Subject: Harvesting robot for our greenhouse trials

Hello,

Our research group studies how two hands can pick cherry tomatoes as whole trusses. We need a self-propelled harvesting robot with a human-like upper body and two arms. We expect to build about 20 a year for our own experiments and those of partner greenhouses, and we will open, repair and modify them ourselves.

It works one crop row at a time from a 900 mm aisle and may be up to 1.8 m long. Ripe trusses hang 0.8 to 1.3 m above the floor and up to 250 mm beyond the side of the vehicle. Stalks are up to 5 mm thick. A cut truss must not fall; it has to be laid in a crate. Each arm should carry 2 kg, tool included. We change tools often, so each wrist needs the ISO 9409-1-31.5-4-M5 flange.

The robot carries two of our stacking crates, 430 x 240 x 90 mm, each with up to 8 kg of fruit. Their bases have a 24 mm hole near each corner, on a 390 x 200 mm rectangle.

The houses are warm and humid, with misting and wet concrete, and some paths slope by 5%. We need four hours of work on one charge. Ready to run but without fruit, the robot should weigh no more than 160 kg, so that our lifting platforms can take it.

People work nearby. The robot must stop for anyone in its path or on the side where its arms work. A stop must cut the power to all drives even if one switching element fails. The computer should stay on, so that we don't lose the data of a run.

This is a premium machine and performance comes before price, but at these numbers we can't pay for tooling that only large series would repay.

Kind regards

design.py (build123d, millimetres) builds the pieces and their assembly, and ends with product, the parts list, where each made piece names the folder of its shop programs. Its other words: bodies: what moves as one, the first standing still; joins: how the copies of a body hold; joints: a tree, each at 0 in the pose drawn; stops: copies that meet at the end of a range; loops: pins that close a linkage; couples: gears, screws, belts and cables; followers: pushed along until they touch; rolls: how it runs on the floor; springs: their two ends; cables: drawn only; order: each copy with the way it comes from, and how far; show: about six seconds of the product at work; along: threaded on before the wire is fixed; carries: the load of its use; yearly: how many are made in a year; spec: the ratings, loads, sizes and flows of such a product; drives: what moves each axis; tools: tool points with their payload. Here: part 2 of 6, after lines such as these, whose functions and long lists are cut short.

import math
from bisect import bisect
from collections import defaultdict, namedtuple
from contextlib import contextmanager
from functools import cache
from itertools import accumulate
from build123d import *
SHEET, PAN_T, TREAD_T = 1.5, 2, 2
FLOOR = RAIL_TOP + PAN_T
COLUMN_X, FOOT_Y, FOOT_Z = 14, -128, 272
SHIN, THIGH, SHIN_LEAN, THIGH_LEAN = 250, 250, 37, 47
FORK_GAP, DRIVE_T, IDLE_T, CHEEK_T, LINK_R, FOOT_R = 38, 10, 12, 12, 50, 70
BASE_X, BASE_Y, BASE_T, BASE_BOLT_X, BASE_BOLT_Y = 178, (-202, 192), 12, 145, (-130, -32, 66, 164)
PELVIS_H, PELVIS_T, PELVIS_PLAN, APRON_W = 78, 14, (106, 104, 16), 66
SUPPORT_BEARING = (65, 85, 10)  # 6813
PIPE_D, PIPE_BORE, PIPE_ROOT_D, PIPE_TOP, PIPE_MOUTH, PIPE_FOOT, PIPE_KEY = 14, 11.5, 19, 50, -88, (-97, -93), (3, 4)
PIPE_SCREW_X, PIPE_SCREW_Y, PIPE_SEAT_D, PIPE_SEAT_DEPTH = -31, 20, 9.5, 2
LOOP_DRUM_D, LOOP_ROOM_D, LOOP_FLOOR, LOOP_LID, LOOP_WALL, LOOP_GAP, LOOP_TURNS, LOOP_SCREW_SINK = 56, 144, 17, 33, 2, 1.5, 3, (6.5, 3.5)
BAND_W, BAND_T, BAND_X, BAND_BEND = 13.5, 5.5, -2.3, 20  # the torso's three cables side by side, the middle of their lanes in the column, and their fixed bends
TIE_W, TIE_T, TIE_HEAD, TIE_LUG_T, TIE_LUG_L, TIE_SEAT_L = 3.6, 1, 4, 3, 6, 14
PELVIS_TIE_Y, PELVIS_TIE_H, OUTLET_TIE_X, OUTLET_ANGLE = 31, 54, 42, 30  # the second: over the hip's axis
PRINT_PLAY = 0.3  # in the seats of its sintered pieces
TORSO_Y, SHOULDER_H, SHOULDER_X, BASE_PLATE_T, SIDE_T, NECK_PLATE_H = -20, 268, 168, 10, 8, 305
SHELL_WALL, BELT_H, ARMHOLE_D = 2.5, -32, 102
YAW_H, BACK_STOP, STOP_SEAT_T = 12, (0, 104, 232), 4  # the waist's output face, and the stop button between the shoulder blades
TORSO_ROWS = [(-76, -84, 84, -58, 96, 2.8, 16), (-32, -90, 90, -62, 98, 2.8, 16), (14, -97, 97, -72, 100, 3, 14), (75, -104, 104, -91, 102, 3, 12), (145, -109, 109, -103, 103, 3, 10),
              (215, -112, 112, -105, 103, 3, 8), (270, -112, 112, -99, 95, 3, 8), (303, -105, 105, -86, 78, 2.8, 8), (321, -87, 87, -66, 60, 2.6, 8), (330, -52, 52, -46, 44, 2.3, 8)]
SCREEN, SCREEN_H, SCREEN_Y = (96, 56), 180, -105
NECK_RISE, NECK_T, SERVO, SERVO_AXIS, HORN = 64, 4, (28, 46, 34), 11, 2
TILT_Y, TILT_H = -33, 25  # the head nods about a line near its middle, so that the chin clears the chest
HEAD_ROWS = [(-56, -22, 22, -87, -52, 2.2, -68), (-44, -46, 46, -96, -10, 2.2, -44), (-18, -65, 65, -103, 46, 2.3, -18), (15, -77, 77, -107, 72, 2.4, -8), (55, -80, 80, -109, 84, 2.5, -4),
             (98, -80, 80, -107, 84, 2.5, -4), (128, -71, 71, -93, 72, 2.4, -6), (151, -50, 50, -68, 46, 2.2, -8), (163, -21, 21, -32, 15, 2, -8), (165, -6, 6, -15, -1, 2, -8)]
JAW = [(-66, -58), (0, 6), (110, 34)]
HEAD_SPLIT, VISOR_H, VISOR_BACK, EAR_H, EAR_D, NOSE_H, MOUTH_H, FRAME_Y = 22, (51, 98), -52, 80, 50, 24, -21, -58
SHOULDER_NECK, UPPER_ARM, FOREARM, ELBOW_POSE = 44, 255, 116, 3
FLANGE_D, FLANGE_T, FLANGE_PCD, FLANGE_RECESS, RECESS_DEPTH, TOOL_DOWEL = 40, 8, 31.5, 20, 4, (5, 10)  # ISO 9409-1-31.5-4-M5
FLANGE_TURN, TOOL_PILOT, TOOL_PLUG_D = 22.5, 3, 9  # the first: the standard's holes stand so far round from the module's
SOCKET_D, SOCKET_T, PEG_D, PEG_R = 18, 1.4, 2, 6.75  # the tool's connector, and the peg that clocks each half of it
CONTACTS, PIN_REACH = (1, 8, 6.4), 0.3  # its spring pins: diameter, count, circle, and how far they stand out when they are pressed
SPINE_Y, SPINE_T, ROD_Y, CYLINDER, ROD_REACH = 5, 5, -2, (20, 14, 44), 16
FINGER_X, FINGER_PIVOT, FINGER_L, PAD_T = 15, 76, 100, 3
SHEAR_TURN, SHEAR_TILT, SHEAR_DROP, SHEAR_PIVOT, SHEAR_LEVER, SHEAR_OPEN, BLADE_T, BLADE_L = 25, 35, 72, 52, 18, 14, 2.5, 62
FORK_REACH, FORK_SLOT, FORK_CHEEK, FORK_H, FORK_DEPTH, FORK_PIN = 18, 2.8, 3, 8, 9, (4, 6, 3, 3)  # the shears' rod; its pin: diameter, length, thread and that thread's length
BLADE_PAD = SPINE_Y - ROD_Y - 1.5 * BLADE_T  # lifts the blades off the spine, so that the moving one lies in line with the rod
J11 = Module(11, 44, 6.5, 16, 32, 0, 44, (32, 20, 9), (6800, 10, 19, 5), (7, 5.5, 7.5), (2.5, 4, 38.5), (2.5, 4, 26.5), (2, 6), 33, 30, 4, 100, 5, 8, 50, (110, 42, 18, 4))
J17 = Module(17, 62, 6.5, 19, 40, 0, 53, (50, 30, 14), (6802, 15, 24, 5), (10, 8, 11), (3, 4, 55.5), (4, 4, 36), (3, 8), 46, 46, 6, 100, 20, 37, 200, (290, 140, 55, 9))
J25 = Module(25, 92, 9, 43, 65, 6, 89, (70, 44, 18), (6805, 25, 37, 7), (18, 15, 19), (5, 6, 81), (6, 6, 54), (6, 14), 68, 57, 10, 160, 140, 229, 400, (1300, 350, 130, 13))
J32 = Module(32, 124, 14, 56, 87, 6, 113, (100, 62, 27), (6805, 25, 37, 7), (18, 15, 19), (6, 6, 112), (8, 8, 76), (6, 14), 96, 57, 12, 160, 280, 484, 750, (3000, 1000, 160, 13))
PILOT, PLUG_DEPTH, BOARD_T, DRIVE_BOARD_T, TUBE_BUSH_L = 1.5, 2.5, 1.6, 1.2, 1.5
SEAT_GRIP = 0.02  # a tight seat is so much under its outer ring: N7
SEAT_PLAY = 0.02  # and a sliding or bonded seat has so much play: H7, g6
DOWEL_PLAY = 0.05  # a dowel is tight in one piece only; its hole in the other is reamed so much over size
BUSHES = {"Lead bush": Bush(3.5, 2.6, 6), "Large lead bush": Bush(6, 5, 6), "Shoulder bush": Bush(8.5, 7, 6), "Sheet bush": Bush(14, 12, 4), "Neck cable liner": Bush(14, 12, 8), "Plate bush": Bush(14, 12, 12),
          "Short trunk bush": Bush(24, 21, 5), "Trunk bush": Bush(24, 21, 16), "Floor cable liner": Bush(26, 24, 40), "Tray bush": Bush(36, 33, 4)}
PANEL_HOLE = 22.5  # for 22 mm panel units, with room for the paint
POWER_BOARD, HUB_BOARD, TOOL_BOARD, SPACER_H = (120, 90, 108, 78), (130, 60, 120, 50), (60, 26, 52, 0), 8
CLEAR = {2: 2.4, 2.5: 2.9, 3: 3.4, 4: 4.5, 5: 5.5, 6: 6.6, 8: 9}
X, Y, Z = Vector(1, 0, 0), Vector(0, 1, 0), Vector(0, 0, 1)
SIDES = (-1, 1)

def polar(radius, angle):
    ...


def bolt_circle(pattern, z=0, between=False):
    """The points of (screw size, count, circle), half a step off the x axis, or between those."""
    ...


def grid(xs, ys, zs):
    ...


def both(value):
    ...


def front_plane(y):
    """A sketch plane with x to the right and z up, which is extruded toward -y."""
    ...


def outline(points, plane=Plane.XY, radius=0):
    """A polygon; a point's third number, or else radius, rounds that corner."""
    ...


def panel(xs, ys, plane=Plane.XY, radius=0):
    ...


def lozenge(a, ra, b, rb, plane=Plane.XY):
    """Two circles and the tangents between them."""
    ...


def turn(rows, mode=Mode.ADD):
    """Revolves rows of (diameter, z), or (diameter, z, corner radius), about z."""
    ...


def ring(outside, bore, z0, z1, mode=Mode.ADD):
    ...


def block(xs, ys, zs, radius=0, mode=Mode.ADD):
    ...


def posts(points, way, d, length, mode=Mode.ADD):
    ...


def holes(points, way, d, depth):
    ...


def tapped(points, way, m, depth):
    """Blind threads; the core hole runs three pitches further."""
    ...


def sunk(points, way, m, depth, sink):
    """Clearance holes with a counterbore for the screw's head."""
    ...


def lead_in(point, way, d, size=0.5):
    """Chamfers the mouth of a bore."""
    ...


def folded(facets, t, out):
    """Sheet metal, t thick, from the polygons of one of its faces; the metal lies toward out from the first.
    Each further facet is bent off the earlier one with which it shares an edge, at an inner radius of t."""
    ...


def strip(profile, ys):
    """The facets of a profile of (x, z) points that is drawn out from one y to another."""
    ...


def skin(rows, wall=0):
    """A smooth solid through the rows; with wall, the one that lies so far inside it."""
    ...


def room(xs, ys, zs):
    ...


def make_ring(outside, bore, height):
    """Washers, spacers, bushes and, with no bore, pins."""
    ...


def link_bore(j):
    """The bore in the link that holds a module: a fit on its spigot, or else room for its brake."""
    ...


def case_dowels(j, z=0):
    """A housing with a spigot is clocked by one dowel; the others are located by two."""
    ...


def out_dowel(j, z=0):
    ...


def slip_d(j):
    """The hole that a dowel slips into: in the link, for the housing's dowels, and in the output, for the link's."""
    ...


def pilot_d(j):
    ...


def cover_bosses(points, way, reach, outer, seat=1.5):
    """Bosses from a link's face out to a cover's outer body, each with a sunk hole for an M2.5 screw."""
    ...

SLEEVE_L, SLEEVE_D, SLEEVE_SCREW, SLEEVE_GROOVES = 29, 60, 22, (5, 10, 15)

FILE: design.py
FLANGE_BOLTS, DOWEL_ANGLE, FLANGE_SINK = (5, 4, FLANGE_PCD), -45, 3
FLANGE_DOWEL, PEG = polar(FLANGE_PCD / 2, DOWEL_ANGLE), polar(PEG_R, DOWEL_ANGLE)
RECESS_FLOOR, PILOT_FLOOR = FLANGE_T - RECESS_DEPTH, PILOT + 0.2
SOCKET_SEAT = RECESS_FLOOR - SOCKET_T


def on_flange(points):
    """Points of the last module's output, as the tool flange has them."""
    return [Vector(q).rotate(Axis.Z, FLANGE_TURN) for q in points]


@cache
def make_tool_flange():
    """ISO 9409-1-31.5-4-M5; the tool's socket lies on a web under the recess, its peg in line with the dowel."""
    with BuildPart() as p:
        turn([(pilot_d(J11), 0), (J11.flange - 1, 0), (J11.flange - 1, 0.5), (FLANGE_D, 0.5), (FLANGE_D, FLANGE_T - 0.5), (FLANGE_D - 1, FLANGE_T), (FLANGE_RECESS + 0.6, FLANGE_T), (FLANGE_RECESS, FLANGE_T - 0.3),
              (FLANGE_RECESS, RECESS_FLOOR), (SOCKET_D, RECESS_FLOOR), (SOCKET_D, SOCKET_SEAT), (TOOL_PLUG_D, SOCKET_SEAT), (TOOL_PLUG_D, PILOT_FLOOR), (pilot_d(J11), PILOT_FLOOR)])
        holes([(*PEG, 0)], Z, PEG_D, SOCKET_SEAT)
        sunk(on_flange(bolt_circle(J11.out, FLANGE_T)), -Z, J11.out[0], FLANGE_T, FLANGE_SINK)
        holes(on_flange(out_dowel(J11)), Z, J11.dowel[0], FLANGE_T)
        holes(bolt_circle(FLANGE_BOLTS, between=True), Z, 5, FLANGE_T)
        holes([(*FLANGE_DOWEL, 0)], Z, TOOL_DOWEL[0], FLANGE_T)
    return p.part


@cache
def make_tool_socket():
    """Eight gold lands, which the plug's spring pins meet when a tool is screwed on."""
    with BuildPart() as p:
        ring(SOCKET_D - 0.1, 0, SOCKET_SEAT, RECESS_FLOOR - 0.1)
        posts(bolt_circle(CONTACTS, RECESS_FLOOR), -Z, 2 * CONTACTS[0], 0.1)
        posts([(*PEG, SOCKET_SEAT)], -Z, PEG_D - 0.1, SOCKET_SEAT - PILOT_FLOOR)
    return p.part


@cache
def make_tool_plug():
    """Its collar lies on the end of the tool's pilot, and its peg enters a hole there."""
    face = PIN_REACH - RECESS_DEPTH
    with BuildPart() as p:
        turn([(0, face), (SOCKET_D - 1, face), (SOCKET_D - 1, -TOOL_PILOT), (TOOL_PLUG_D - 0.1, -TOOL_PILOT), (TOOL_PLUG_D - 0.1, 3), (0, 3)])
        posts(bolt_circle(CONTACTS, face), -Z, CONTACTS[0], PIN_REACH)
        posts([(*PEG, -TOOL_PILOT)], Z, PEG_D - 0.1, 2.5)
    return p.part


# ---------------------------------------------------------------- tools
CYLINDER_SCREWS = [(0, -8), (0, -36)]


@cache
def make_push_cylinder():
    """Micro servo cylinder; its rod leaves the face z = 0 along +z, and its side y = 7 is screwed down."""
    w, t, length = CYLINDER
    with BuildPart() as p:
        block(both(w / 2), both(t / 2), (-length, 0), 2)
        holes([(0, 0, 0)], -Z, 6.06, 30)
        holes([(x, t / 2, z) for x, z in CYLINDER_SCREWS], -Y, 3, 3.6)
    return p.part


@cache
def make_push_rod():
    with BuildPart() as p:
        posts([(0, 0, -16)], Z, 6, ROD_REACH + 20)
        for side in SIDES:
            block(both(4), sorted((side * 1.5, side * 4)), (ROD_REACH - 9, ROD_REACH + 5), mode=Mode.SUBTRACT)
        holes([(0, -4, ROD_REACH)], Y, 3 + SEAT_PLAY, 8)
    return p.part


@cache
def make_fork_rod():
    """The rod of the shears' cylinder. Its fork straddles the blade; a shoulder screw passes one cheek and is screwed into the other."""
    half, root = FORK_SLOT / 2 + FORK_CHEEK, FORK_REACH - FORK_DEPTH - 4
    with BuildPart() as p:
        posts([(0, 0, -16)], Z, 6, root + 16)
        extrude(outline([(-FORK_H / 2, root), (FORK_H / 2, root), (FORK_H / 2, FORK_REACH + 5, 3), (-FORK_H / 2, FORK_REACH + 5, 3)], front_plane(half)), 2 * half)
        block(both(FORK_H), both(FORK_SLOT / 2), (FORK_REACH - FORK_DEPTH, FORK_REACH + 5), mode=Mode.SUBTRACT)
        holes([(0, 0, FORK_REACH)], -Y, FORK_PIN[0] + SEAT_PLAY, half)
        holes([(0, 0, FORK_REACH)], Y, FORK_PIN[2], half)
    return p.part


# The gripper is drawn on the tool flange, z away from the arm.
GRIPPER_D, GRIPPER_BASE, GRIPPER_END = 44, 6, FINGER_PIVOT + 8


@cache
def make_gripper_frame():
    back, half = SPINE_Y + SPINE_T, [(19.5, 1), (19.5, GRIPPER_BASE), (15, GRIPPER_BASE, 4.2), (15, 53, 8), (21, 65, 5), (21, GRIPPER_END, 5)]
    with BuildPart() as p:
        posts([(0, 0, 0)], Z, GRIPPER_D, GRIPPER_BASE)
        posts([(0, 0, 0)], -Z, FLANGE_RECESS - 0.1, TOOL_PILOT)  # its pilot enters the recess of the ISO 9409-1 flange
        extrude(outline(half + [(-x, *rest) for x, *rest in half[::-1]], front_plane(back)), SPINE_T)
        holes(bolt_circle(FLANGE_BOLTS, between=True), Z, CLEAR[5], GRIPPER_BASE)
        holes([(0, 0, -TOOL_PILOT)], Z, TOOL_PLUG_D, GRIPPER_BASE + TOOL_PILOT)
        holes([(*PEG, -TOOL_PILOT)], Z, PEG_D, GRIPPER_BASE + TOOL_PILOT)
        holes([(*FLANGE_DOWEL, 0)], Z, TOOL_DOWEL[0] + DOWEL_PLAY, GRIPPER_BASE)
        holes([(x, back, FINGER_PIVOT - ROD_REACH + z) for x, z in CYLINDER_SCREWS], -Y, CLEAR[3], SPINE_T)
        holes(grid(both(FINGER_X), [back], [FINGER_PIVOT]), -Y, 5, SPINE_T)
        holes(grid(both(11), [back], [40]), -Y, 2.5, SPINE_T)
    return p.part


@cache
def make_gripper_cover():
    sections = [(0.5, 52, 50, 23), (16, 53, 49, 21), (50, 53, 40, 13), (GRIPPER_END, 53, 36, 8)]
    with BuildPart() as p:
        outer = loft([panel(both(w / 2), both(t / 2), Plane.XY.offset(z), r) for z, w, t, r in sections], ruled=True)
        loft([panel(both(w / 2 - 2), both(t / 2 - 2), Plane.XY.offset(z), r - 2) for z, w, t, r in sections], ruled=True, mode=Mode.SUBTRACT)
        cover_bosses(grid(both(11), [SPINE_Y + SPINE_T], [40]), Y, 14, outer, 3.5)
    return p.part


FINGER_W, LEVER_T, FINGER_PAD, CLAMP_PAD, WRIST_CAMERA = 13, 4.5, (40, 12), (38, 8), (42, 42, 23, 20)
FINGER_SHUT, FINGER_GRIP = 3.3, FINGER_L - 24  # the pads meet flat when the fingers have closed by so many degrees, with stroke to spare
PAD_SEAT = Rot(0, 0, FINGER_SHUT) * Pos(FINGER_X - PAD_T, FINGER_GRIP, 0)


@cache
def make_finger():
    """Drawn about its pivot, x toward the other finger and y along the finger, whose end is cranked inward."""
    root, tip = ((PAD_SEAT * Pos(0, y, 0)).position for y in both(FINGER_PAD[0] / 2 + 3))
    with BuildPart() as p:
        extrude(outline([(-5, -5, 4.9), (5, -5), (5, root.Y - 10, 10), (root.X, root.Y, 3), (tip.X, tip.Y, 2), (-2, tip.Y, 3), (-5, FINGER_L - 25, 30)]), FINGER_W)
        extrude(outline([(0, -5), (FINGER_X + 5.5, -5, 2), (FINGER_X + 5.5, 4.5, 2), (0, 4.5)]), LEVER_T)
        holes([(0, 0, 0)], Z, 6.05, FINGER_W)
        extrude(lozenge((FINGER_X - 1, 0), 1.55, (FINGER_X + 1.5, 0), 1.55), LEVER_T, mode=Mode.SUBTRACT)
    return p.part


@cache
def make_pad(length, width):
    with BuildPart() as p:
        block(both(length / 2), both(width / 2), (0, PAD_T), 1)
    return p.part


# The shears are drawn along x from the point under the flange, y across the blades.
SPINE_X, SHEAR_SCREWS = (-114, SHEAR_PIVOT + 9), {"pod": -104, "band": -80, "saddle": (-44, -14), "head": 20}
BLADE_SCREW, CLAMP_X, SADDLE_SCREW, PIVOT_CAP = (-16, -7), (30, 44), (-38, -20, 20), (15, 23, 9)  # the cap: its hole, how far out its collar lies, and its height
THROAT, CLAMP_LOW, CLAMP_TOP, CLAMP_LEAD, CLAMP_SWING = 24, BLADE_T + 0.5, 11.3, 2.5, 11
CLAMP_MIDDLE, CLAMP_Z = THROAT + 0.5 + CLAMP_PAD[0] / 2, (CLAMP_LOW + CLAMP_TOP) / 2
CLAMP_SPRING = {"wire": 1, "outer": 9, "active_coils": 10, "free_length": 35, "fitted_length": 25}
SPRING_X, SPRING_LOW, SPRING_SEAT_T = -69, -17, 6
SPRING_HIGH = SPRING_LOW + CLAMP_SPRING["fitted_length"]
SPRING_SEAT_SCREWS = grid([SPRING_X - 7, SPRING_X - 15], [SPRING_HIGH + SPRING_SEAT_T / 2], [-BLADE_T - BLADE_PAD])
THRUST_COLLAR, DISC_SPRING = (14, 6.1, 4.4), (12.5, 6.2, 0.35, 0.6)  # DIN 2093 C 12.5, pressed from 0.8 to 0.6: 120 N hold the blades together
TOOL_BOARD_AT = (-82, 1)  # x and z, on the spine
TOOL_BOARD_SEAT = Plane((TOOL_BOARD_AT[0], SPINE_Y, TOOL_BOARD_AT[1]), X, -Y).location


def shear_pin():
    return -SHEAR_LEVER * math.tan(math.radians(SHEAR_OPEN - 10))


def shear_screw_points():
    return [(x, -10) for x in (SHEAR_SCREWS["pod"], SHEAR_SCREWS["band"], *SHEAR_SCREWS["saddle"], SHEAR_SCREWS["head"])]


def shear_cylinder_x():
    return SHEAR_PIVOT + shear_pin() - FORK_REACH


@cache
def make_shear_spine():
    with BuildPart() as p:
        extrude(outline([(SPINE_X[0], -18), (SPINE_X[1], -18), (SPINE_X[1], 9), (36, 26), (-26, 26), (-49, 8), (SPINE_X[0], 8)], radius=5), SPINE_T)
        holes([(x, y, 0) for x, y in shear_screw_points()], Z, 4, SPINE_T)
        holes([(shear_cylinder_x() + z, SHEAR_LEVER, 0) for _, z in CYLINDER_SCREWS], Z, CLEAR[3], SPINE_T)
        pivot, screw = (SHEAR_PIVOT, 0), (SHEAR_PIVOT + BLADE_SCREW[0], BLADE_SCREW[1])
        extrude(lozenge(screw, 6.5, pivot, 7.5, Plane.XY.offset(SPINE_T)), BLADE_PAD)
        holes([(*pivot, 0), (*screw, 0)], Z, 5, SPINE_T + BLADE_PAD)
        holes(shifted(board_screws(TOOL_BOARD), *TOOL_BOARD_AT), Z, 3, SPINE_T)
        holes([(SHEAR_PIVOT + x, y, 0) for x, y, _ in SPRING_SEAT_SCREWS], Z, CLEAR[3], SPINE_T)
    return p.part


BEVEL, EDGE_FROM, EDGE_Y = 30, 14, 0.5


@cache
def make_blade(moving):
    """Drawn about the pivot with its shearing face on z = 0; the moving blade lies above the x axis, the fixed one below."""
    side = 1 if moving else -1
    tip = [(EDGE_FROM, -side * EDGE_Y), (BLADE_L, -side * EDGE_Y), (BLADE_L - 2, side * 7, 6), (46, side * 15, 15)]
    tail = [(10, 15, 3), (*polar(27, 67), 3), (*polar(27, 93), 3), (-8, 0), (-7, -8, 4), (6, -8, 4)] if moving else [(-22, -14, 4), (-22, 0, 4), (-6, 8, 4), (6, 8, 4)]
    with BuildPart() as p:
        extrude(outline(tip + tail), side * BLADE_T)
        holes([(0, 0, 0)], side * Z, 6.05 if moving else 6.1, BLADE_T)
        holes([(x, side * 10, 0) for x in CLAMP_X], side * Z, CLEAR[2.5], BLADE_T)
        if moving:
            extrude(lozenge(polar(SHEAR_LEVER - 1, 80), FORK_PIN[0] / 2 + 0.1, polar(SHEAR_LEVER + 2.5, 80), FORK_PIN[0] / 2 + 0.1), BLADE_T, mode=Mode.SUBTRACT)
        else:
            holes([(*BLADE_SCREW, 0)], -Z, 6.1, BLADE_T)
        run = 2 * BLADE_T / math.tan(math.radians(BEVEL))
        extrude(outline([(-side * EDGE_Y, 0), (side * (run - EDGE_Y), side * 2 * BLADE_T), (-side * EDGE_Y, side * 2 * BLADE_T)], Plane.YZ.offset(EDGE_FROM)), BLADE_L, mode=Mode.SUBTRACT)
    return p.part


LEVER_SEAT = Pos(BLADE_SCREW) * Rot(0, 0, CLAMP_LEAD) * Pos(CLAMP_MIDDLE - BLADE_SCREW[0], -EDGE_Y - PAD_T - BLADE_SCREW[1], CLAMP_Z)


@cache
def make_clamp_block():
    """Carries the moving blade's pad; drawn where it lies on that blade."""
    start, end, face = THROAT + 0.5, THROAT + 0.5 + CLAMP_PAD[0], PAD_T - EDGE_Y
    with BuildPart() as p:
        extrude(outline([(start, face), (end, face), (end, 6), (CLAMP_X[1] + 4, 14), (start, 14)], Plane.XY.offset(BLADE_T), 0.5), CLAMP_TOP - BLADE_T)
        holes([(x, 10, BLADE_T) for x in CLAMP_X], Z, 2.5, CLAMP_TOP)
    return p.part


@cache
def make_clamp_lever():
    """Drawn as it rests against the thrust collar."""
    root, tip = ((LEVER_SEAT * Pos(x, 0, 0)).position for x in (-CLAMP_PAD[0] / 2 - 3, CLAMP_PAD[0] / 2))
    (x, y), rest, tail = BLADE_SCREW, -THRUST_COLLAR[0] / 2, SPRING_X - 5
    with BuildPart() as p:
        extrude(outline([(tail, SPRING_LOW, 0.5), (tail, SPRING_LOW - 5.5, 2), (tail + 14, SPRING_LOW - 5.5, 10), (x - 4, rest - 6, 20), (14, rest - 6, 20), (32, rest, 20), (tip.X, tip.Y - 3.5, 2), (tip.X, tip.Y),
                         (root.X, root.Y, 1.6), (THROAT - 0.3, 3.2, 1), (18.5, 14, 1), (15, 14, 1), (15, rest, 3.5), (x + 8, rest, 3.5), (x + 4, y + 6, 4), (x - 5, y + 6, 4), (x - 9, y - 1, 8), (tail + 12, SPRING_LOW, 8)],
                        Plane.XY.offset(CLAMP_LOW)), CLAMP_TOP - CLAMP_LOW)
        posts([(x, y, CLAMP_LOW)], -Z, 10, CLAMP_LOW - 0.1)
        holes([(x, y, 0)], Z, 6.05, CLAMP_TOP)
        holes([(SPRING_X, SPRING_LOW, CLAMP_Z)], -Y, 3, 6)
    return p.part


@cache
def make_spring_seat():
    """The clamp's fixed block, on the spine. Here and on the lever, a screw's head centres the spring."""
    with BuildPart() as p:
        block((SPRING_X - 19, SPRING_X + 5), (SPRING_HIGH, SPRING_HIGH + SPRING_SEAT_T), (-BLADE_T - BLADE_PAD, CLAMP_TOP + 0.7), 0.5)
        tapped(SPRING_SEAT_SCREWS, Z, 3, 8)
        holes([(SPRING_X, SPRING_HIGH, CLAMP_Z)], Y, 3, SPRING_SEAT_T)
    return p.part


def make_clamp_spring():
    return make_ring(CLAMP_SPRING["outer"], CLAMP_SPRING["outer"] - 2 * CLAMP_SPRING["wire"], CLAMP_SPRING["fitted_length"])


@cache
def make_disc_spring():
    outside, bore, t, height = DISC_SPRING
    with BuildPart() as p:
        turn([(outside, 0), (outside, t), (bore + 0.6, height), (bore, height), (bore, height - t), (outside - 0.6, 0)])
    return p.part


def shear_sleeve(sections, screws, closed=False, seat=3, land=0):
    """A hollow cover through sections (x, half width, bottom, top, corner radius), with pads on the spine. land: the length of the square rim at a steep last section."""
    face = lambda x, w, lo, hi, r, wall=0: panel(both(w - wall), (lo + wall, hi - wall), Plane.YZ.offset(x), r - wall)
    outer = loft([face(*s) for s in sections], ruled=True)
    inner = [(x - land if k else x + 2 * closed, *sizes) for k, (x, *sizes) in enumerate(sections)] + (sections[-1:] if land else [])
    loft([face(*s, 2) for s in inner], ruled=True, mode=Mode.SUBTRACT)
    points = [(x, SPINE_Y + SPINE_T, -10) for x in screws]
    add([Solid.make_cylinder(6, 30, Plane(origin=q, z_dir=Y)) & outer for q in points])
    holes(points, Y, CLEAR[4], 30)
    if seat:
        holes([Vector(q) + Y * seat for q in points], Y, 8, 30)


@cache
def make_shear_pod():
    with BuildPart() as p:
        shear_sleeve([(-122, 22, -46, 14, 14), (-115, 30, -56, 24, 19), (-94, 30, -56, 32, 19)], [SHEAR_SCREWS["pod"]], closed=True)
    return p.part


@cache
def make_shear_band():
    with BuildPart() as p:
        shear_sleeve([(-93.8, 29, -53, 31, 19), (-74, 28, -46, 31, 18), (-64, 21, -28, 31, 12)], [SHEAR_SCREWS["band"]], land=1.5)
    return p.part


@cache
def make_shear_body():
    with BuildPart() as p:
        shear_sleeve([(-63.8, 20, -26, 33, 9), (9.8, 20, -26, 33, 9)], SHEAR_SCREWS["saddle"], seat=0)
        holes([(-25, ROD_Y, 25)], Z, 13, 10)  # the cables' way in
        posts([SADDLE_SCREW], Y, 7, 8)
        holes([SADDLE_SCREW], Y, 2.3, 8)
    return p.part


@cache
def make_shear_head():
    with BuildPart() as p:
        shear_sleeve([(10, 21, -28, 34, 10), (28, 24, -34, 38, 13), (52, 22, -32, 36, 12), (66, 18, -24, 30, 9)], [SHEAR_SCREWS["head"]])
        holes([(SHEAR_PIVOT, 0, 0)], -Y, PIVOT_CAP[0], 40)
    return p.part


@cache
def make_pivot_cap():
    """Its four barbed legs snap behind the cover's wall; it is prised off to reach the pivot's screw."""
    d, _, height = PIVOT_CAP
    with BuildPart() as p:
        turn([(d - 2.4, -7), (d - 1, -7), (d + 0.8, -5.4), (d - 0.2, -5.1), (d - 0.2, 0), (d + 2, 0), (d + 2, height, 3), (0, height), (0, height - 1.5), (d - 2.4, height - 1.5)])
        for xs, ys in ((both(d), both(1.2)), (both(1.2), both(d))):
            block(xs, ys, (-7, 0), mode=Mode.SUBTRACT)
    return p.part


SHEAR_FRAME = Pos(0, 0, -SHEAR_DROP) * Rot(0, SHEAR_TILT, 0)
SADDLE_T, SADDLE_Y, COLLAR_H, MAST_SCREWS = 7, 20, 34, grid([0], both(10), [68])
MAST_T, MAST_BEND, CAMERA_TILT, CAMERA_UP = 3, 108, 45, 26  # the mast leans forward, so that the edges lie 10 to 26 degrees off the camera's axis
CAMERA_SEAT = Pos(MAST_T, 0, MAST_BEND) * Rot(0, CAMERA_TILT, 0) * Plane((0, 0, CAMERA_UP), Y, X).location


@cache
def make_shear_saddle():
    """Drawn under the tool flange, x forward and z up."""
    nose = [(SHEAR_FRAME * Pos(x, 0, z)).position for x, z in ((0, 84), (0, 56), (-12, 56))]
    top, chin, throat = [(v.X, v.Z) for v in nose]
    with BuildPart() as p:
        extrude(outline([(-26, 0), (top[0] - 5, 0), top, chin, (14, -52, 4), (-4, -52, 4), (-10, -82, 5), (-22, -84, 5), (-54, -56, 8), (-40, -22, 8)], front_plane(SADDLE_Y + 6)), 2 * SADDLE_Y + 12)
        extrude(outline([(-70, -SADDLE_T), (24, -SADDLE_T), throat, chin, (40, -100), (-70, -100)], front_plane(SADDLE_Y)), 2 * SADDLE_Y + 0.6, mode=Mode.SUBTRACT)
        loft([panel(both(half), both(half), Plane.XY.offset(z), r) for z, half, r in ((-3, 25, 6), (6, 35, 20), (COLLAR_H, 35, 20))], ruled=True)  # a collar round the wrist
        holes([(0, 0, 0)], Z, FLANGE_D + 2, COLLAR_H)
        holes([(0, 0, FLANGE_T + 0.5)], Z, SLEEVE_D + 2, COLLAR_H)
        posts([(0, 0, 0)], Z, FLANGE_RECESS - 0.2, TOOL_PILOT)
        holes([(0, 0, TOOL_PILOT)], -Z, TOOL_PLUG_D + 0.2, TOOL_PILOT + SADDLE_T)
        holes([(-PEG[0], PEG[1], TOOL_PILOT)], -Z, PEG_D + 0.2, TOOL_PILOT + SADDLE_T)
        holes([(-FLANGE_DOWEL[0], FLANGE_DOWEL[1], 0)], -Z, TOOL_DOWEL[0] + 0.2, SADDLE_T)
        holes(bolt_circle(FLANGE_BOLTS, between=True), -Z, CLEAR[5], SADDLE_T)
        holes(bolt_circle(FLANGE_BOLTS, -SADDLE_T, between=True), -Z, 9.6, 90)
        holes([(SHEAR_FRAME * Pos(x, 0, -10)).position for x in SHEAR_SCREWS["saddle"]], Y, CLEAR[4], 30)
        near = (SHEAR_FRAME * Pos(SADDLE_SCREW)).position
        posts([near - Y * 0.05], -Y, 7, 1)
        holes([near], -Y, CLEAR[3], 10)
        holes([(SHEAR_FRAME * Pos(*q)).position for q in MAST_SCREWS], -Plane(SHEAR_FRAME).x_dir, 2.3, 9)
    return p.part

@cache
def make_camera_mast():
    half = WRIST_CAMERA[0] / 2
    bend, on_seat = grid([MAST_T], both(half), [MAST_BEND]), lambda xs, y: [tuple((CAMERA_SEAT * Pos(x, y, 0)).position) for x in xs]
    with BuildPart() as p:
        add(folded([bend + grid([MAST_T], both(-half), [60]), bend + on_seat(both(-half), half - 4)], MAST_T, -X))
        holes(MAST_SCREWS, X, CLEAR[3], MAST_T)
        holes(on_seat(both(WRIST_CAMERA[3] / 2), 0), -Plane(CAMERA_SEAT).z_dir, CLEAR[3], MAST_T)
    return p.part


@cache
def make_depth_camera(width, height, depth, screws):
    """Looks along +z; two M3 holes in its back."""
    with BuildPart() as p:
        block(both(width / 2), both(height / 2), (0, depth), 9)
        holes(grid(both(0.22 * width), [0], [depth]), -Z, 10, 1)
        holes(grid(both(screws / 2), [0], [0]), Z, 3, 6)
    return p.part


# ---------------------------------------------------------------- torso
# Drawn under the shoulders' middle, z = 0 at the top of the belly's notch.
SIDE_X = SHOULDER_X - SHOULDER_NECK - J17.seat
NECK_PLATE_T, SIDE_SCREWS_Y, NECK_SCREWS_Y, SHELL_SCREWS, HUB_AT = 8, (-6, 18, 42), both(16), [(14, 60), (14, 200)], (4, 160)
BELT_POSTS = grid(both(70.5), (-TORSO_Y - 24, -TORSO_Y + 24), [0])
NOTCH_X, NOTCH_H = 52, 2


def servo_screws(z=0):
    return grid(both(11), (3 - SERVO_AXIS, SERVO[1] - SERVO_AXIS - 3), [z])


def board_screws(board, z=0):
    return grid(both(board[2] / 2), both(board[3] / 2) if board[3] else [0], [z])


@cache
def make_torso_base():
    with BuildPart() as p:
        block(both(SIDE_X), (-TORSO_Y - 38, -TORSO_Y + 38), (0, BASE_PLATE_T), 6)
        holes([(0, -TORSO_Y, 0)], Z, pilot_d(J25), BASE_PLATE_T)
        lead_in((0, -TORSO_Y, 0), Z, pilot_d(J25))
        holes([(x, y - TORSO_Y, 0) for x, y, _ in bolt_circle(J25.out)], Z, CLEAR[6], BASE_PLATE_T)
        holes([(x, y - TORSO_Y, 0) for x, y, _ in out_dowel(J25)], Z, J25.dowel[0], BASE_PLATE_T)
        holes(grid(both(SIDE_X - SIDE_T / 2), SIDE_SCREWS_Y, [0]), Z, CLEAR[4], BASE_PLATE_T)
        holes(BELT_POSTS, Z, CLEAR[3], BASE_PLATE_T)
        tray_screws = shifted(LOOP_SCREWS, y=-TORSO_Y)  # their heads lie sunk over the waist's output
        holes(tray_screws, Z, CLEAR[3], BASE_PLATE_T)
        holes(tray_screws, Z, *LOOP_SCREW_SINK)
    return p.part


@cache
def make_torso_side():
    """Drawn flat: x toward the back, y up."""
    low, top = YAW_H + BASE_PLATE_T, NECK_PLATE_H
    with BuildPart() as p:
        extrude(outline([(-14, low), (50, low), (36, 90, 20), (36, 290, 10), (22, top), (-22, top), (-36, 290, 10), (-28, 90, 20)]), SIDE_T)
        holes([(0, SHOULDER_H, 0)], Z, link_bore(J17), SIDE_T)
        holes([(x, y + SHOULDER_H, 0) for x, y, _ in bolt_circle(J17.case)], Z, CLEAR[3], SIDE_T)
        holes([(y, x + SHOULDER_H, 0) for x, y, _ in case_dowels(J17)], Z, slip_d(J17), SIDE_T)
        holes([(x, top - NECK_PLATE_T / 2, 0) for x in NECK_SCREWS_Y], Z, CLEAR[4], SIDE_T)
        holes([(side * y, z, 0) for y, z in SHELL_SCREWS for side in SIDES] + [(HUB_AT[0] + b, HUB_AT[1] + a, 0) for a, b, _ in board_screws(HUB_BOARD)], Z, 3, SIDE_T)
        extrude(lozenge((HUB_AT[0], 108), 15, (HUB_AT[0], 172), 15), SIDE_T, mode=Mode.SUBTRACT)
        tapped([(x, low, SIDE_T / 2) for x in SIDE_SCREWS_Y], Y, 4, 12)
    return p.part


NECK_WAY_Y = 44


@cache
def make_neck_plate():
    half, side_y = SIDE_X - SIDE_T, NECK_SCREWS_Y[1] + 5
    with BuildPart() as p:
        extrude(outline([(-half, -side_y), (half, -side_y), (half, side_y), (26, side_y, 6), (14, 57, 5), (-14, 57, 5), (-26, side_y, 6), (-half, side_y)]), NECK_PLATE_T)
        holes(servo_screws(), Z, CLEAR[2.5], NECK_PLATE_T)
        holes([(0, NECK_WAY_Y, 0)], Z, BUSHES["Neck cable liner"].hole, NECK_PLATE_T)
        for side in SIDES:
            tapped(grid([side * half], NECK_SCREWS_Y, [NECK_PLATE_T / 2]), -side * X, 4, 11)
    return p.part


def torso_wall():
    return skin(tuple(TORSO_ROWS)).cut(skin(tuple(TORSO_ROWS), SHELL_WALL))


def torso_half(side):
    """The front (-1) or back (1) of the torso above the belt, with its screw bosses, arm holes and neck hole."""
    add(torso_wall() & room(both(150), sorted((side * 0.2, side * 150)), (BELT_H + 0.4, 400)))
    for way in SIDES:
        points = [(way * SIDE_X, side * y, z) for y, z in SHELL_SCREWS]
        add([Solid.make_cylinder(5, 40, Plane(origin=q, z_dir=way * X)) & skin(tuple(TORSO_ROWS), 1) for q in points])
        holes(points, way * X, CLEAR[3], 40)
        holes([Vector(q) + X * way * 3 for q in points], way * X, 6.5, 40)
        holes([(way * 60, 0, SHOULDER_H - 3)], way * X, ARMHOLE_D, 70)
    extrude(lozenge((0, -2), 22, (0, NECK_WAY_Y - 14), 21, Plane.XY.offset(300)), 60, mode=Mode.SUBTRACT)


def belly_notch():
    extrude(outline([(-NOTCH_X - 4, -90), (NOTCH_X + 4, -90), (NOTCH_X, NOTCH_H, 5), (-NOTCH_X, NOTCH_H, 5)], front_plane(-20)), 100, mode=Mode.SUBTRACT)


def side_vents(ys, zs):
    for _, y, z in grid([0], ys, zs):
        extrude(lozenge((y - 4, z), 1.2, (y + 4, z), 1.2, Plane.YZ.offset(-120)), 240, mode=Mode.SUBTRACT)


DISPLAY, DISPLAY_Y, DISPLAY_SCREWS = (106, 66, 10), SCREEN_Y + 7, grid(both(42), both(38), [0])
FLANK_VENTS, BELT_VENTS = ((24,), (-10, -2, 6)), ((24, 54), (-56, -49, -42))


@cache
def make_chest_shell():
    w, h = SCREEN
    seat = DISPLAY_Y
    with BuildPart() as p:
        torso_half(-1)
        belly_notch()
        loft([panel(both(w / 2 + grow), (SCREEN_H - h / 2 - grow - 6, SCREEN_H + h / 2 + grow), front_plane(y), 6) for y, grow in ((SCREEN_Y - 2, 7), (SCREEN_Y + 14, 16))])  # the display's bezel
        add(room(both(80), (-120, SCREEN_Y + 14), (SCREEN_H - 52, SCREEN_H + 46)) & skin(tuple(TORSO_ROWS), 1))  # the wall is filled out behind it
        block(both(DISPLAY[0] / 2 + 0.5), (seat, 0), (SCREEN_H - 43, SCREEN_H + 43), mode=Mode.SUBTRACT)
        extrude(panel(both(w / 2), (SCREEN_H - h / 2, SCREEN_H + h / 2), front_plane(seat), 1.5), 20, mode=Mode.SUBTRACT)
        points = [(x, seat, SCREEN_H + z) for x, z, _ in DISPLAY_SCREWS]
        posts(points, Y, 7, DISPLAY[2] - 2)
        holes([Vector(q) - Y for q in points], Y, 2.3, 12)
        for half, splay, (low, high), (y_low, y_high) in ((32, 0, (60, 80), (-81, -83)), (47, 6, (9, 42), (-66, -73))):  # the finger recess and the step under it
            pocket = lambda grow, y: [outline([(-half - splay * (z == low) - grow, y0 + y), (half + splay * (z == low) + grow, y0 + y), (half + splay * (z == low) + grow, -120), (-half - splay * (z == low) - grow, -120)], Plane.XY.offset(z + more))
                                      for z, y0, more in ((low, y_low, -grow), (high, y_high, grow))]
            add(loft(pocket(SHELL_WALL, SHELL_WALL), mode=Mode.PRIVATE) & skin(tuple(TORSO_ROWS), 1))
            loft(pocket(0, 0), mode=Mode.SUBTRACT)
    return p.part


@cache
def make_back_shell():
    with BuildPart() as p:
        torso_half(1)
        side_vents(*FLANK_VENTS)
        for z in range(110, 170, 12):  # vents behind the hub board
            extrude(lozenge((-30, z), 2, (30, z), 2, front_plane(120)), 40, mode=Mode.SUBTRACT)
        posts([BACK_STOP], -Y, 46, 2 * STOP_SEAT_T)  # the stop button's seat
        holes([Vector(BACK_STOP) - Y * STOP_SEAT_T], -Y, 40, 10)
        holes([BACK_STOP], -Y, PANEL_HOLE, 10)
    return p.part


@cache
def make_belt_shell():
    with BuildPart() as p:
        add(torso_wall() & room(both(150), both(150), (TORSO_ROWS[0][0] + 2, BELT_H - 0.4)))
        belly_notch()
        side_vents(*BELT_VENTS)
        for x, y, _ in BELT_POSTS:
            add(room(sorted((x, 1.4 * x)), (y - 2, y + 2), (BELT_H - 16, BELT_H - 1)) & skin(tuple(TORSO_ROWS), 1))
        tops = [(x, y, YAW_H) for x, y, _ in BELT_POSTS]
        posts(tops, -Z, 8, YAW_H + 16 - BELT_H)
        holes(tops, -Z, 2.3, 12)
    return p.part


@cache
def make_display():
    """Its frame lies on z = 0, and its glass looks toward -z."""
    with BuildPart() as p:
        block(both(SCREEN[0] / 2 - 0.4), both(SCREEN[1] / 2 - 0.4), (-8, 0), 1.5)
        block(both(DISPLAY[0] / 2), both(DISPLAY[1] / 2), (0, DISPLAY[2] - 2))
        block(both(DISPLAY[0] / 2 - 4), both(42), (DISPLAY[2] - 2, DISPLAY[2]), 3)
        holes(DISPLAY_SCREWS, Z, CLEAR[3], DISPLAY[2])
    return p.part


@cache
def make_board(board):
    with BuildPart() as p:
        block(both(board[0] / 2), both(board[1] / 2), (0, BOARD_T), 3)
        holes(board_screws(board), Z, 3.2, BOARD_T)
    return p.part


# ---------------------------------------------------------------- neck and head
HORN_SCREWS, SERVO_TOP = (2, 4, 16), SERVO[2] + HORN


@cache
def make_servo_case():
    """Bus servo, its back on z = 0 and its axis along z."""
    with BuildPart() as p:
        block(both(SERVO[0] / 2), (-SERVO_AXIS, SERVO[1] - SERVO_AXIS), (0, SERVO[2]), 2.5)
        holes(servo_screws(), Z, 2.5, 6)
        holes([(0, 0, SERVO[2])], -Z, 21.1, 5)
        holes([(0, 0, SERVO[2])], -Z, 8.06, 12)
    return p.part


@cache
def make_servo_horn():
    with BuildPart() as p:
        turn([(0, SERVO_TOP), (21, SERVO_TOP), (21, SERVO[2] - 4.9), (8, SERVO[2] - 4.9), (8, SERVO[2] - 11.9), (0, SERVO[2] - 11.9)])
        holes(bolt_circle(HORN_SCREWS, SERVO_TOP), -Z, 2, 5.5)
    return p.part


@cache
def make_neck_bracket():
    """Stands on the pan servo's horn and carries the tilt servo by its back."""
    back, axis = -SERVO_TOP / 2, NECK_RISE + TILT_H
    upright = [(-11, NECK_T), (16, NECK_T), (16, axis - 20), (4, axis + 15), (TILT_Y - 12, axis + 15), (TILT_Y - 12, axis - 15), (-11, axis - 38)]
    with BuildPart() as p:
        add(folded([*strip([(14, NECK_T), (back, NECK_T)], (-11, 16)), [(back, y, z) for y, z in upright]], NECK_T, -Z))
        holes(bolt_circle(HORN_SCREWS), Z, CLEAR[2], NECK_T)
        holes([(back, TILT_Y + y, axis + z) for z, y, _ in servo_screws()], -X, CLEAR[2.5], NECK_T)
    return p.part


HEAD_CAMERA, CAMERA_SCREWS, FACE_SCREWS = (90, 25, 25, 45), grid(both(22.5), [FRAME_Y], [75]), grid(both(10), [FRAME_Y], [45]) + grid(both(36), [FRAME_Y], [108])
FRAME_WAY = (0, FRAME_Y, 53)


@cache
def make_head_frame():
    """A cheek on the servo's horn, and a plate behind the camera."""
    x, y, low, high = SERVO_TOP / 2, FRAME_Y + NECK_T, TILT_H - 12, TILT_H + 12
    with BuildPart() as p:
        add(folded([[(x, TILT_Y + 12, low), (x, TILT_Y + 12, high), (x, y, high), (x, y, low)],
                    [(x, y, high), (x, y, low), (0, y, low), (-x, y, high), (-44, y, 72), (-44, y, 114), (44, y, 114), (44, y, 72), (x, y, high + 6)]], NECK_T, X))
        holes([(x, TILT_Y + a, TILT_H + b) for a, b, _ in bolt_circle(HORN_SCREWS)], X, CLEAR[2], NECK_T)
        holes(CAMERA_SCREWS + FACE_SCREWS, Y, CLEAR[3], NECK_T)
        holes([FRAME_WAY], Y, BUSHES["Sheet bush"].hole, NECK_T)
    return p.part


def head_wall():
    return skin(tuple(HEAD_ROWS)).cut(skin(tuple(HEAD_ROWS), SHELL_WALL))


def jaw_cut():
    extrude(outline([*JAW, (JAW[-1][0], -80), (JAW[0][0], -80)], Plane.YZ.offset(-100)), 200, mode=Mode.SUBTRACT)


EAR_X, EAR_TAB_X, MOUTH, MICROPHONE = 81, 73, (32, 13), (0, -100, NOSE_H)


@cache
def make_face_shell():
    with BuildPart() as p:
        add(head_wall() & room(both(100), (-120, HEAD_SPLIT - 0.15), (-80, 200)))
        jaw_cut()
        add(room(both(100), (-120, VISOR_BACK), VISOR_H), mode=Mode.SUBTRACT)
        add(room(both(100), (VISOR_BACK + 5, VISOR_BACK + 8), VISOR_H).cut(skin(tuple(HEAD_ROWS), 1)), mode=Mode.SUBTRACT)  # a groove behind each end of the visor
        add([Solid.make_cylinder(4, 60, Plane(origin=q, z_dir=-Y)) & skin(tuple(HEAD_ROWS), 1) for q in FACE_SCREWS])
        holes(FACE_SCREWS, -Y, 2.3, 10)
        add(Solid.make_cylinder(5, 10, Plane(origin=MICROPHONE, z_dir=-Y)) & skin(tuple(HEAD_ROWS), 1))
        holes([MICROPHONE], -Y, 6.5, 4)  # the capsule's seat, and its sound hole
        holes([MICROPHONE], -Y, 4.5, 20)
        extrude(lozenge((-10, MOUTH_H), MOUTH[1] / 2, (10, MOUTH_H), MOUTH[1] / 2, front_plane(-80)), 40, mode=Mode.SUBTRACT)
        for side in SIDES:
            posts([(side * EAR_TAB_X, -4, EAR_H)], side * X, EAR_D, EAR_X - EAR_TAB_X)
            holes([(side * EAR_TAB_X, -4, EAR_H)], side * X, CLEAR[3], 10)
            holes([(side * (EAR_TAB_X + 3), -4, EAR_H)], side * X, 10, 10)
    return p.part


@cache
def make_skull_shell():
    with BuildPart() as p:
        add(head_wall() & room(both(100), (HEAD_SPLIT + 0.15, 120), (-80, 200)))
        jaw_cut()
        for side in SIDES:  # tabs that reach under the ears
            block(sorted((side * (EAR_TAB_X - 6), side * EAR_TAB_X)), (-11, 34), (EAR_H - 7, EAR_H + 7))
            add(room(sorted((side * (EAR_TAB_X - 1), side * 90)), (HEAD_SPLIT + 1, 34), (EAR_H - 7, EAR_H + 7)) & skin(tuple(HEAD_ROWS), 1))
            holes([(side * EAR_TAB_X, -4, EAR_H)], -side * X, 2.3, 6)
    return p.part


@cache
def make_visor():
    """Smoked, so that the camera sees through it. It stands on the window's sill, and glue fills the gap above."""
    with BuildPart() as p:
        add(skin(tuple(HEAD_ROWS), 0.6).cut(skin(tuple(HEAD_ROWS), SHELL_WALL + 0.4)) & room(both(100), (-120, VISOR_BACK - 0.05), (VISOR_H[0] + 0.05, VISOR_H[1] - 0.5)))
    return p.part


@cache
def make_mouth_lens():
    with BuildPart() as p:
        extrude(lozenge((-10, MOUTH_H - 0.25), MOUTH[1] / 2 - 0.3, (10, MOUTH_H - 0.25), MOUTH[1] / 2 - 0.3, front_plane(-88)), 30)
        add(skin(tuple(HEAD_ROWS), 0.6), mode=Mode.INTERSECT)
    return p.part


EAR_SPIGOT, MAGNET = 2.55, (6, 0, 3)


@cache
def make_ear():
    """A magnet holds it on the skull's screw, which it hides."""
    floor = MAGNET[2] - EAR_SPIGOT
    with BuildPart() as p:
        turn([(0, floor), (6.3, floor), (6.3, -2), (9.4, -2), (9.4, 0), (EAR_D - 2, 0), (EAR_D - 2, 3.5, 2), (EAR_D - 9, 3.7), (EAR_D - 10, 2.7), (EAR_D - 12, 2.7), (EAR_D - 13, 3.8), (0, 4.5)])
    return p.part


# ---------------------------------------------------------------- column
# Each link is drawn about its lower axis: x along it, y toward the front, z along the cart.
DRIVE_OUT, IDLE_OUT = -FORK_GAP - DRIVE_T, FORK_GAP + IDLE_T
THIGH_FLOOR, THIGH_RIM = J25.seat - FORK_GAP, 4 - FORK_GAP
CORE_SCREWS, LID_SCREWS, CAP_SCREWS = [(76, 36), (76, -40), (124, -39), (178, -38), (132, -2)], grid((68, THIGH - 68), both(34), [0]), grid([54], both(14), [0])
KNEE_CAP, HIP_CAP = (130, 188), (60, 0)  # how far and which way the drive's lead runs under its cap
KNEE_TURN = 180  # the knee's module is turned round, so that its sockets look along the cap
BASE_TOP = FLOOR + TREAD_T + BASE_T - FOOT_Z
CHEEK_SCREWS, ARCH_SCREWS, PELVIS_SCREWS, WAIST_SCREWS = (-105, -30, 80, 165), (-90, 150), both(36), grid(both(45.5), both(24), [0])
TRUNK_HOLE, TRUNK_WAY, SHIN_WAYS, THIGH_WAYS = 140, BUSHES["Trunk bush"].hole, (100, 146), (102, THIGH - 102)  # where the trunk cables pass the floor and the links


def shifted(points, x=0, y=0):
    return [(a + x, b + y, c) for a, b, c in points]


def output_bolts(j, x, z0, z1):
    """The pilot bore and the holes for screws and dowel with which a plate lies on an output face at z1."""
    holes([(x, 0, z0)], Z, pilot_d(j), z1 - z0)
    lead_in((x, 0, z1), -Z, pilot_d(j))
    holes(shifted(bolt_circle(j.out, z0), x), Z, CLEAR[j.out[0]], z1 - z0)
    holes([(x + a, -b, z0) for a, b, _ in out_dowel(j)], Z, j.dowel[0], z1 - z0)


def bearing_seat(x, z):
    _, outside, width = SUPPORT_BEARING
    holes([(x, 0, z)], Z, outside - SEAT_GRIP, width)
    holes([(x, 0, z)], Z, outside - 5, IDLE_T)
    lead_in((x, 0, z), Z, outside - SEAT_GRIP)


def trunnion(j, x, seat, back, turned=0):
    bore, _, width = SUPPORT_BEARING
    journal = bore - SEAT_PLAY
    posts([(x, 0, back)], Z, bore + 4, 0.8)
    posts([(x, 0, back)], Z, journal, width + 0.5)
    add(Solid.make_cone(journal / 2, journal / 2 - 0.5, 0.5, Plane((x, 0, back + width + 0.5))))
    holes([(x, 0, seat)], Z, link_bore(j), 40)
    lead_in((x, 0, seat), Z, link_bore(j))
    sunk(shifted(bolt_circle(j.case, back), x), -Z, j.case[0], back - seat, j.case[0])
    holes([X * x + Vector(a, -b, seat).rotate(Axis.Z, turned) for a, b, _ in case_dowels(j)], Z, slip_d(j), back - seat)


def cap_holes(x, cap):
    """The holes in a left-hand plate for the cap over a drive, and for its lead."""
    reach, angle = cap
    place = Pos(x, 0, FORK_GAP) * Rot(0, 0, angle)
    holes([(place * Pos(reach, 0, 0)).position], Z, BUSHES["Plate bush"].hole, IDLE_T)
    holes([(place * Pos(q)).position for q in CAP_SCREWS], Z, 3, IDLE_T)


@cache
def make_shin_plate_right():
    with BuildPart() as p:
        extrude(lozenge((0, 0), FOOT_R, (SHIN, 0), LINK_R, Plane.XY.offset(DRIVE_OUT)), DRIVE_T)
        holes([(0, 0, DRIVE_OUT)], Z, J32.d + 0.4, DRIVE_T)
        output_bolts(J25, SHIN, DRIVE_OUT, -FORK_GAP)
        sunk([(x, y, DRIVE_OUT) for x, y in CORE_SCREWS], Z, 5, DRIVE_T, 5)
    return p.part


@cache
def make_shin_plate_left():
    with BuildPart() as p:
        extrude(lozenge((0, 0), FOOT_R, (SHIN, 0), LINK_R, Plane.XY.offset(FORK_GAP)), IDLE_T)
        trunnion(J32, 0, FORK_GAP, IDLE_OUT)
        bearing_seat(SHIN, FORK_GAP)
        cap_holes(SHIN, KNEE_CAP)
        sunk([(x, y, IDLE_OUT) for x, y in CORE_SCREWS], -Z, 5, IDLE_T, 7)
    return p.part


@cache
def make_shin_core():
    with BuildPart() as p:
        extrude(outline([(66, -48), (196, -46), (188, -28), (66, 54)], Plane.XY.offset(-FORK_GAP), 4), 2 * FORK_GAP)
        extrude(outline([(84, -31), (161, -31, 8.2), (161, -14, 8.2), (127, -10, 20), (84, 30)], Plane.XY.offset(-FORK_GAP), 9), 2 * FORK_GAP, mode=Mode.SUBTRACT)
        for side in SIDES:
            tapped([(x, y, side * FORK_GAP) for x, y in CORE_SCREWS], -side * Z, 5, 14)
        for x in SHIN_WAYS:  # the trunk cable's ways in and out
            holes([(x, -50, 0)], Y, TRUNK_WAY, 22)
    return p.part


@cache
def make_thigh():
    """A tub that holds the knee's and the hip's module on its floor."""
    back = FORK_GAP - 1
    with BuildPart() as p:
        with BuildSketch(Plane.XY.offset(THIGH_RIM)) as plan:
            with Locations((0, 0), (THIGH, 0)):
                Circle(LINK_R)
            add(panel((0, THIGH), both(40)))
            fillet([v for v in plan.vertices() if abs(abs(v.Y) - 40) < 0.01], 40)
        extrude(amount=back - THIGH_RIM)
        with BuildSketch(Plane.XY.offset(THIGH_RIM)) as hollow:
            with Locations((0, 0), (THIGH, 0)):
                Circle(J25.d / 2 + 0.5)
            add(outline([(0, -27), (78, -27, 8), (90, -36, 9), (THIGH - 90, -36, 9), (THIGH - 78, -27, 8), (THIGH, -27), (THIGH, 27), (THIGH - 78, 27, 8), (THIGH - 90, 36, 9), (90, 36, 9), (78, 27, 8), (0, 27)]))
        extrude(amount=THIGH_FLOOR - THIGH_RIM, mode=Mode.SUBTRACT)
        trunnion(J25, 0, THIGH_FLOOR, back, KNEE_TURN)
        trunnion(J25, THIGH, THIGH_FLOOR, back)
        tapped([(x, y, THIGH_RIM) for x, y, _ in LID_SCREWS], Z, 3, 8)
        holes(grid(THIGH_WAYS, [-42], [0]), Y, TRUNK_WAY, 12)  # the trunk cable's ways in and out
    return p.part


@cache
def make_thigh_lid():
    with BuildPart() as p:
        with BuildSketch():
            add(panel((36, THIGH - 36), both(40)))
            with Locations((0, 0), (THIGH, 0)):
                Circle(LINK_R + 8, mode=Mode.SUBTRACT)
        extrude(amount=SHEET)
        holes(LID_SCREWS, Z, CLEAR[3], SHEET)
    return p.part


def pelvis_outline(z):
    with BuildSketch(Plane.XY.offset(z)) as sketch:
        with BuildLine():
            ThreePointArc((0, LINK_R), (-LINK_R, 0), (0, -LINK_R))
            Polyline((0, -LINK_R), (PELVIS_H, -44), (PELVIS_H, LINK_R), (0, LINK_R))
        make_face()
    return sketch.sketch


@cache
def make_pelvis_plate_right():
    with BuildPart() as p:
        extrude(pelvis_outline(DRIVE_OUT), DRIVE_T)
        output_bolts(J25, 0, DRIVE_OUT, -FORK_GAP)
        holes([(x, y, DRIVE_OUT) for x, y, _ in CAP_SCREWS], Z, 3, DRIVE_T)
        tapped(grid([PELVIS_H], PELVIS_SCREWS, [-FORK_GAP - DRIVE_T / 2]), -X, 6, 14)
    return p.part


@cache
def make_pelvis_plate_left():
    with BuildPart() as p:
        extrude(pelvis_outline(FORK_GAP), IDLE_T)
        bearing_seat(0, FORK_GAP)
        cap_holes(0, HIP_CAP)
        tapped(grid([PELVIS_H], PELVIS_SCREWS, [FORK_GAP + DRIVE_T / 2]), -X, 6, 14)
    return p.part


@cache
def make_drive_cap(cap):
    """Covers a drive and its lead, or an output's screws."""
    end = (cap[0] - 10, 0)
    with BuildPart() as p:
        extrude(lozenge((0, 0), 46, end, 20), 12)
        fillet(p.edges().group_by(Axis.Z)[-1], 4)
        extrude(lozenge((0, 0), 43.5, end, 17.5), 10, mode=Mode.SUBTRACT)
        posts(CAP_SCREWS, Z, 10.5, 10)
        sunk([(x, y, 12) for x, y, _ in CAP_SCREWS], -Z, 3, 12, 6)
    return p.part


# The waist's plate, cover and apron are drawn with z up and x toward the front.
@cache
def make_waist_plate():
    length, width, radius = PELVIS_PLAN
    with BuildPart() as p:
        block(both(length / 2), both(width / 2), (0, PELVIS_T), radius)
        holes([(0, 0, 0)], Z, link_bore(J25), PELVIS_T)
        lead_in((0, 0, PELVIS_T), -Z, link_bore(J25))
        sunk(bolt_circle(J25.case), Z, 5, PELVIS_T, 5)
        holes(case_dowels(J25), Z, slip_d(J25), PELVIS_T)
        holes(grid(PELVIS_SCREWS, both(FORK_GAP + DRIVE_T / 2), [0]), Z, CLEAR[6], PELVIS_T)
        holes(WAIST_SCREWS, Z, CLEAR[3], PELVIS_T)
        seats = grid(both(PIPE_SCREW_Y), [PIPE_SCREW_X], [0])  # for the standpipe's two legs
        holes(seats, Z, PIPE_SEAT_D, PIPE_SEAT_DEPTH)
        tapped(seats, Z, 3, PIPE_SEAT_DEPTH + 7)
    return p.part


WAIST_PANEL, WAIST_PANEL_T, WAIST_PANEL_SCREWS = (71, 61), 1, grid(both(31), both(22), [0])
WAIST_FRONT = Plane((PELVIS_PLAN[0] / 2 - WAIST_PANEL_T, 0, J25.seat / 2 - 1), Y, X).location


@cache
def make_waist_panel():
    with BuildPart() as p:
        block(both(WAIST_PANEL[0] / 2), both(WAIST_PANEL[1] / 2), (0, WAIST_PANEL_T), 1)
        holes(WAIST_PANEL_SCREWS, Z, CLEAR[2], WAIST_PANEL_T)
    return p.part


@cache
def make_waist_cover():
    length, width, radius = PELVIS_PLAN
    with BuildPart() as p:
        block(both(length / 2), both(width / 2), (0, J25.seat - 2), radius)
        block(both(length / 2 - 2), both(width / 2 - 2), (0, J25.seat), radius - 2, Mode.SUBTRACT)
        for x, y, _ in WAIST_SCREWS:
            block(sorted((x * 0.93, math.copysign(length / 2 - 1, x))), (y - 2.5, y + 3.5) if y > 0 else (y - 3.5, y + 2.5), (0, 14))
        holes(WAIST_SCREWS, Z, 2.3, 12)
        seat, half = WAIST_FRONT.position.X, WAIST_PANEL[0] / 2 + 0.3
        block((seat - 2, seat), both(half + 2), (0, J25.seat - 2))  # the front panel's rebate, and the window behind it
        block((seat, length), both(half), (0, J25.seat), mode=Mode.SUBTRACT)
        block((seat - 2, seat), both(half - 11), (18, J25.seat - 10), mode=Mode.SUBTRACT)
        points = [(WAIST_FRONT * Pos(q)).position for q in WAIST_PANEL_SCREWS]
        posts(points, -X, 5.5, 7)
        holes(points, -X, 1.7, 7)
    return p.part


@cache
def make_apron():
    front = LINK_R + 1.5
    with BuildPart() as p:
        add(folded(strip([(38, -SHEET), (front, -SHEET), (front, -PELVIS_H - 34), (front + 9, -PELVIS_H - 56)], both(APRON_W / 2)), SHEET, Z))
        holes([q for q in WAIST_SCREWS if q[0] > 0], -Z, CLEAR[3], SHEET)
    return p.part


# The torso's cables pass the waist's yaw without twisting: a standpipe on the pelvis carries them through the hollow joint to its spool, and from there they wind
# outward like a clock spring, in a tray on the torso. These pieces are drawn about that axis from the output face, with z up and y toward the back
PIPE_SCREWS, LOOP_SCREWS = grid([PIPE_SCREW_X], both(PIPE_SCREW_Y), [PIPE_FOOT[0]]), grid(both(J25.out[2] / 2), [0], [0])
SPOOL_SCREW, SPOOL_COLLAR_D, SPOOL_COLLAR_H, SPOOL_SLIT = (13.5, 4, PIPE_TOP - 5), 20, 10, 2
HIP_DROP, BAND_Z = PELVIS_H + PELVIS_T + J25.seat, LOOP_LID - BAND_W / 2
# A tie's frame lies on the face of its lug: x toward the cables, z along them.
PELVIS_TIE = Plane((BAND_X, PELVIS_TIE_Y, PELVIS_TIE_H + BAND_T / 2 - HIP_DROP), -Z, Y)
SPOOL_TIE, OUTLET_TIE = Plane((0, -LOOP_DRUM_D / 2, BAND_Z), -Y, X), Plane((OUTLET_TIE_X, -LOOP_ROOM_D / 2, BAND_Z), Y, X)


def tie_lug(plane):
    """The bar to which the cables are tied, in a window that the tie is threaded through."""
    extrude(panel((-TIE_LUG_T - TIE_HEAD - 1, BAND_T + TIE_T + 1), both(BAND_W / 2 + LOOP_GAP), plane), TIE_W / 2 + 0.5, both=True, mode=Mode.SUBTRACT)
    extrude(panel((-TIE_LUG_T, 0), both(BAND_W / 2), plane), TIE_LUG_L / 2, both=True)


@cache
def make_cable_tie():
    """Drawn tight round its lug and the three cables, with its tail cut off."""
    def loop(grow):
        back, front, half, radius = -TIE_LUG_T - grow, BAND_T + grow, BAND_W / 2 + grow, BAND_T / 2 + grow
        return outline([(back, -half, grow), (front, -half, radius), (front, half, radius), (back, half, grow)])

    with BuildPart() as p:
        extrude(loop(TIE_T), TIE_W / 2, both=True)
        extrude(loop(0), TIE_W / 2, both=True, mode=Mode.SUBTRACT)
        block((-TIE_LUG_T - TIE_HEAD, -TIE_LUG_T), both(TIE_HEAD / 2), both(TIE_W / 2))
    return p.part


@cache
def make_cable_standpipe():
    """It stands clear inside the joint's turning cable tube. Its foot reaches under the drive, and is open at the back, where the cables bend in."""
    (low, high), (key_w, key_h), edge = PIPE_FOOT, PIPE_KEY, PIPE_SCREW_X - 5.5
    lug_x, near, far = BAND_X + BAND_W / 2, PELVIS_TIE_Y - TIE_SEAT_L / 2, PELVIS_TIE_Y + TIE_SEAT_L / 2
    leg_top = PIPE_SEAT_DEPTH - PELVIS_T - J25.seat
    with BuildPart() as p:
        extrude(outline([(lug_x, -PIPE_D / 2), (edge, -PIPE_SCREW_Y - 10, 5), (edge, PIPE_SCREW_Y + 5, 5), (-16, far, 5), (lug_x, far)], Plane.XY.offset(low)), high - low)
        posts(PIPE_SCREWS, Z, PIPE_SEAT_D - PRINT_PLAY, leg_top - low)
        chamfer(p.edges().group_by(Axis.Z)[-1], 0.5)
        holes(PIPE_SCREWS, Z, CLEAR[3], leg_top - low)
        turn([(0, low), (PIPE_ROOT_D, low), (PIPE_ROOT_D, PIPE_MOUTH), (PIPE_D, PIPE_MOUTH, 1), (PIPE_D, PIPE_TOP), (0, PIPE_TOP)])
        holes([(0, 0, low)], Z, PIPE_BORE, PIPE_TOP - low)
        extrude(outline([(-PIPE_BORE / 2, 0), (PIPE_BORE / 2, 0), (PIPE_BORE, near), (-PIPE_BORE, near, 3)], Plane.XY.offset(low)), PIPE_MOUTH - low, mode=Mode.SUBTRACT)
        block((-PIPE_D, 0), both((key_w + PRINT_PLAY) / 2), (PIPE_TOP - key_h, PIPE_TOP), mode=Mode.SUBTRACT)
        block((lug_x - BAND_W, lug_x), (near, far), (PELVIS_TIE.origin.Z, low))
        tie_lug(PELVIS_TIE)
    return p.part
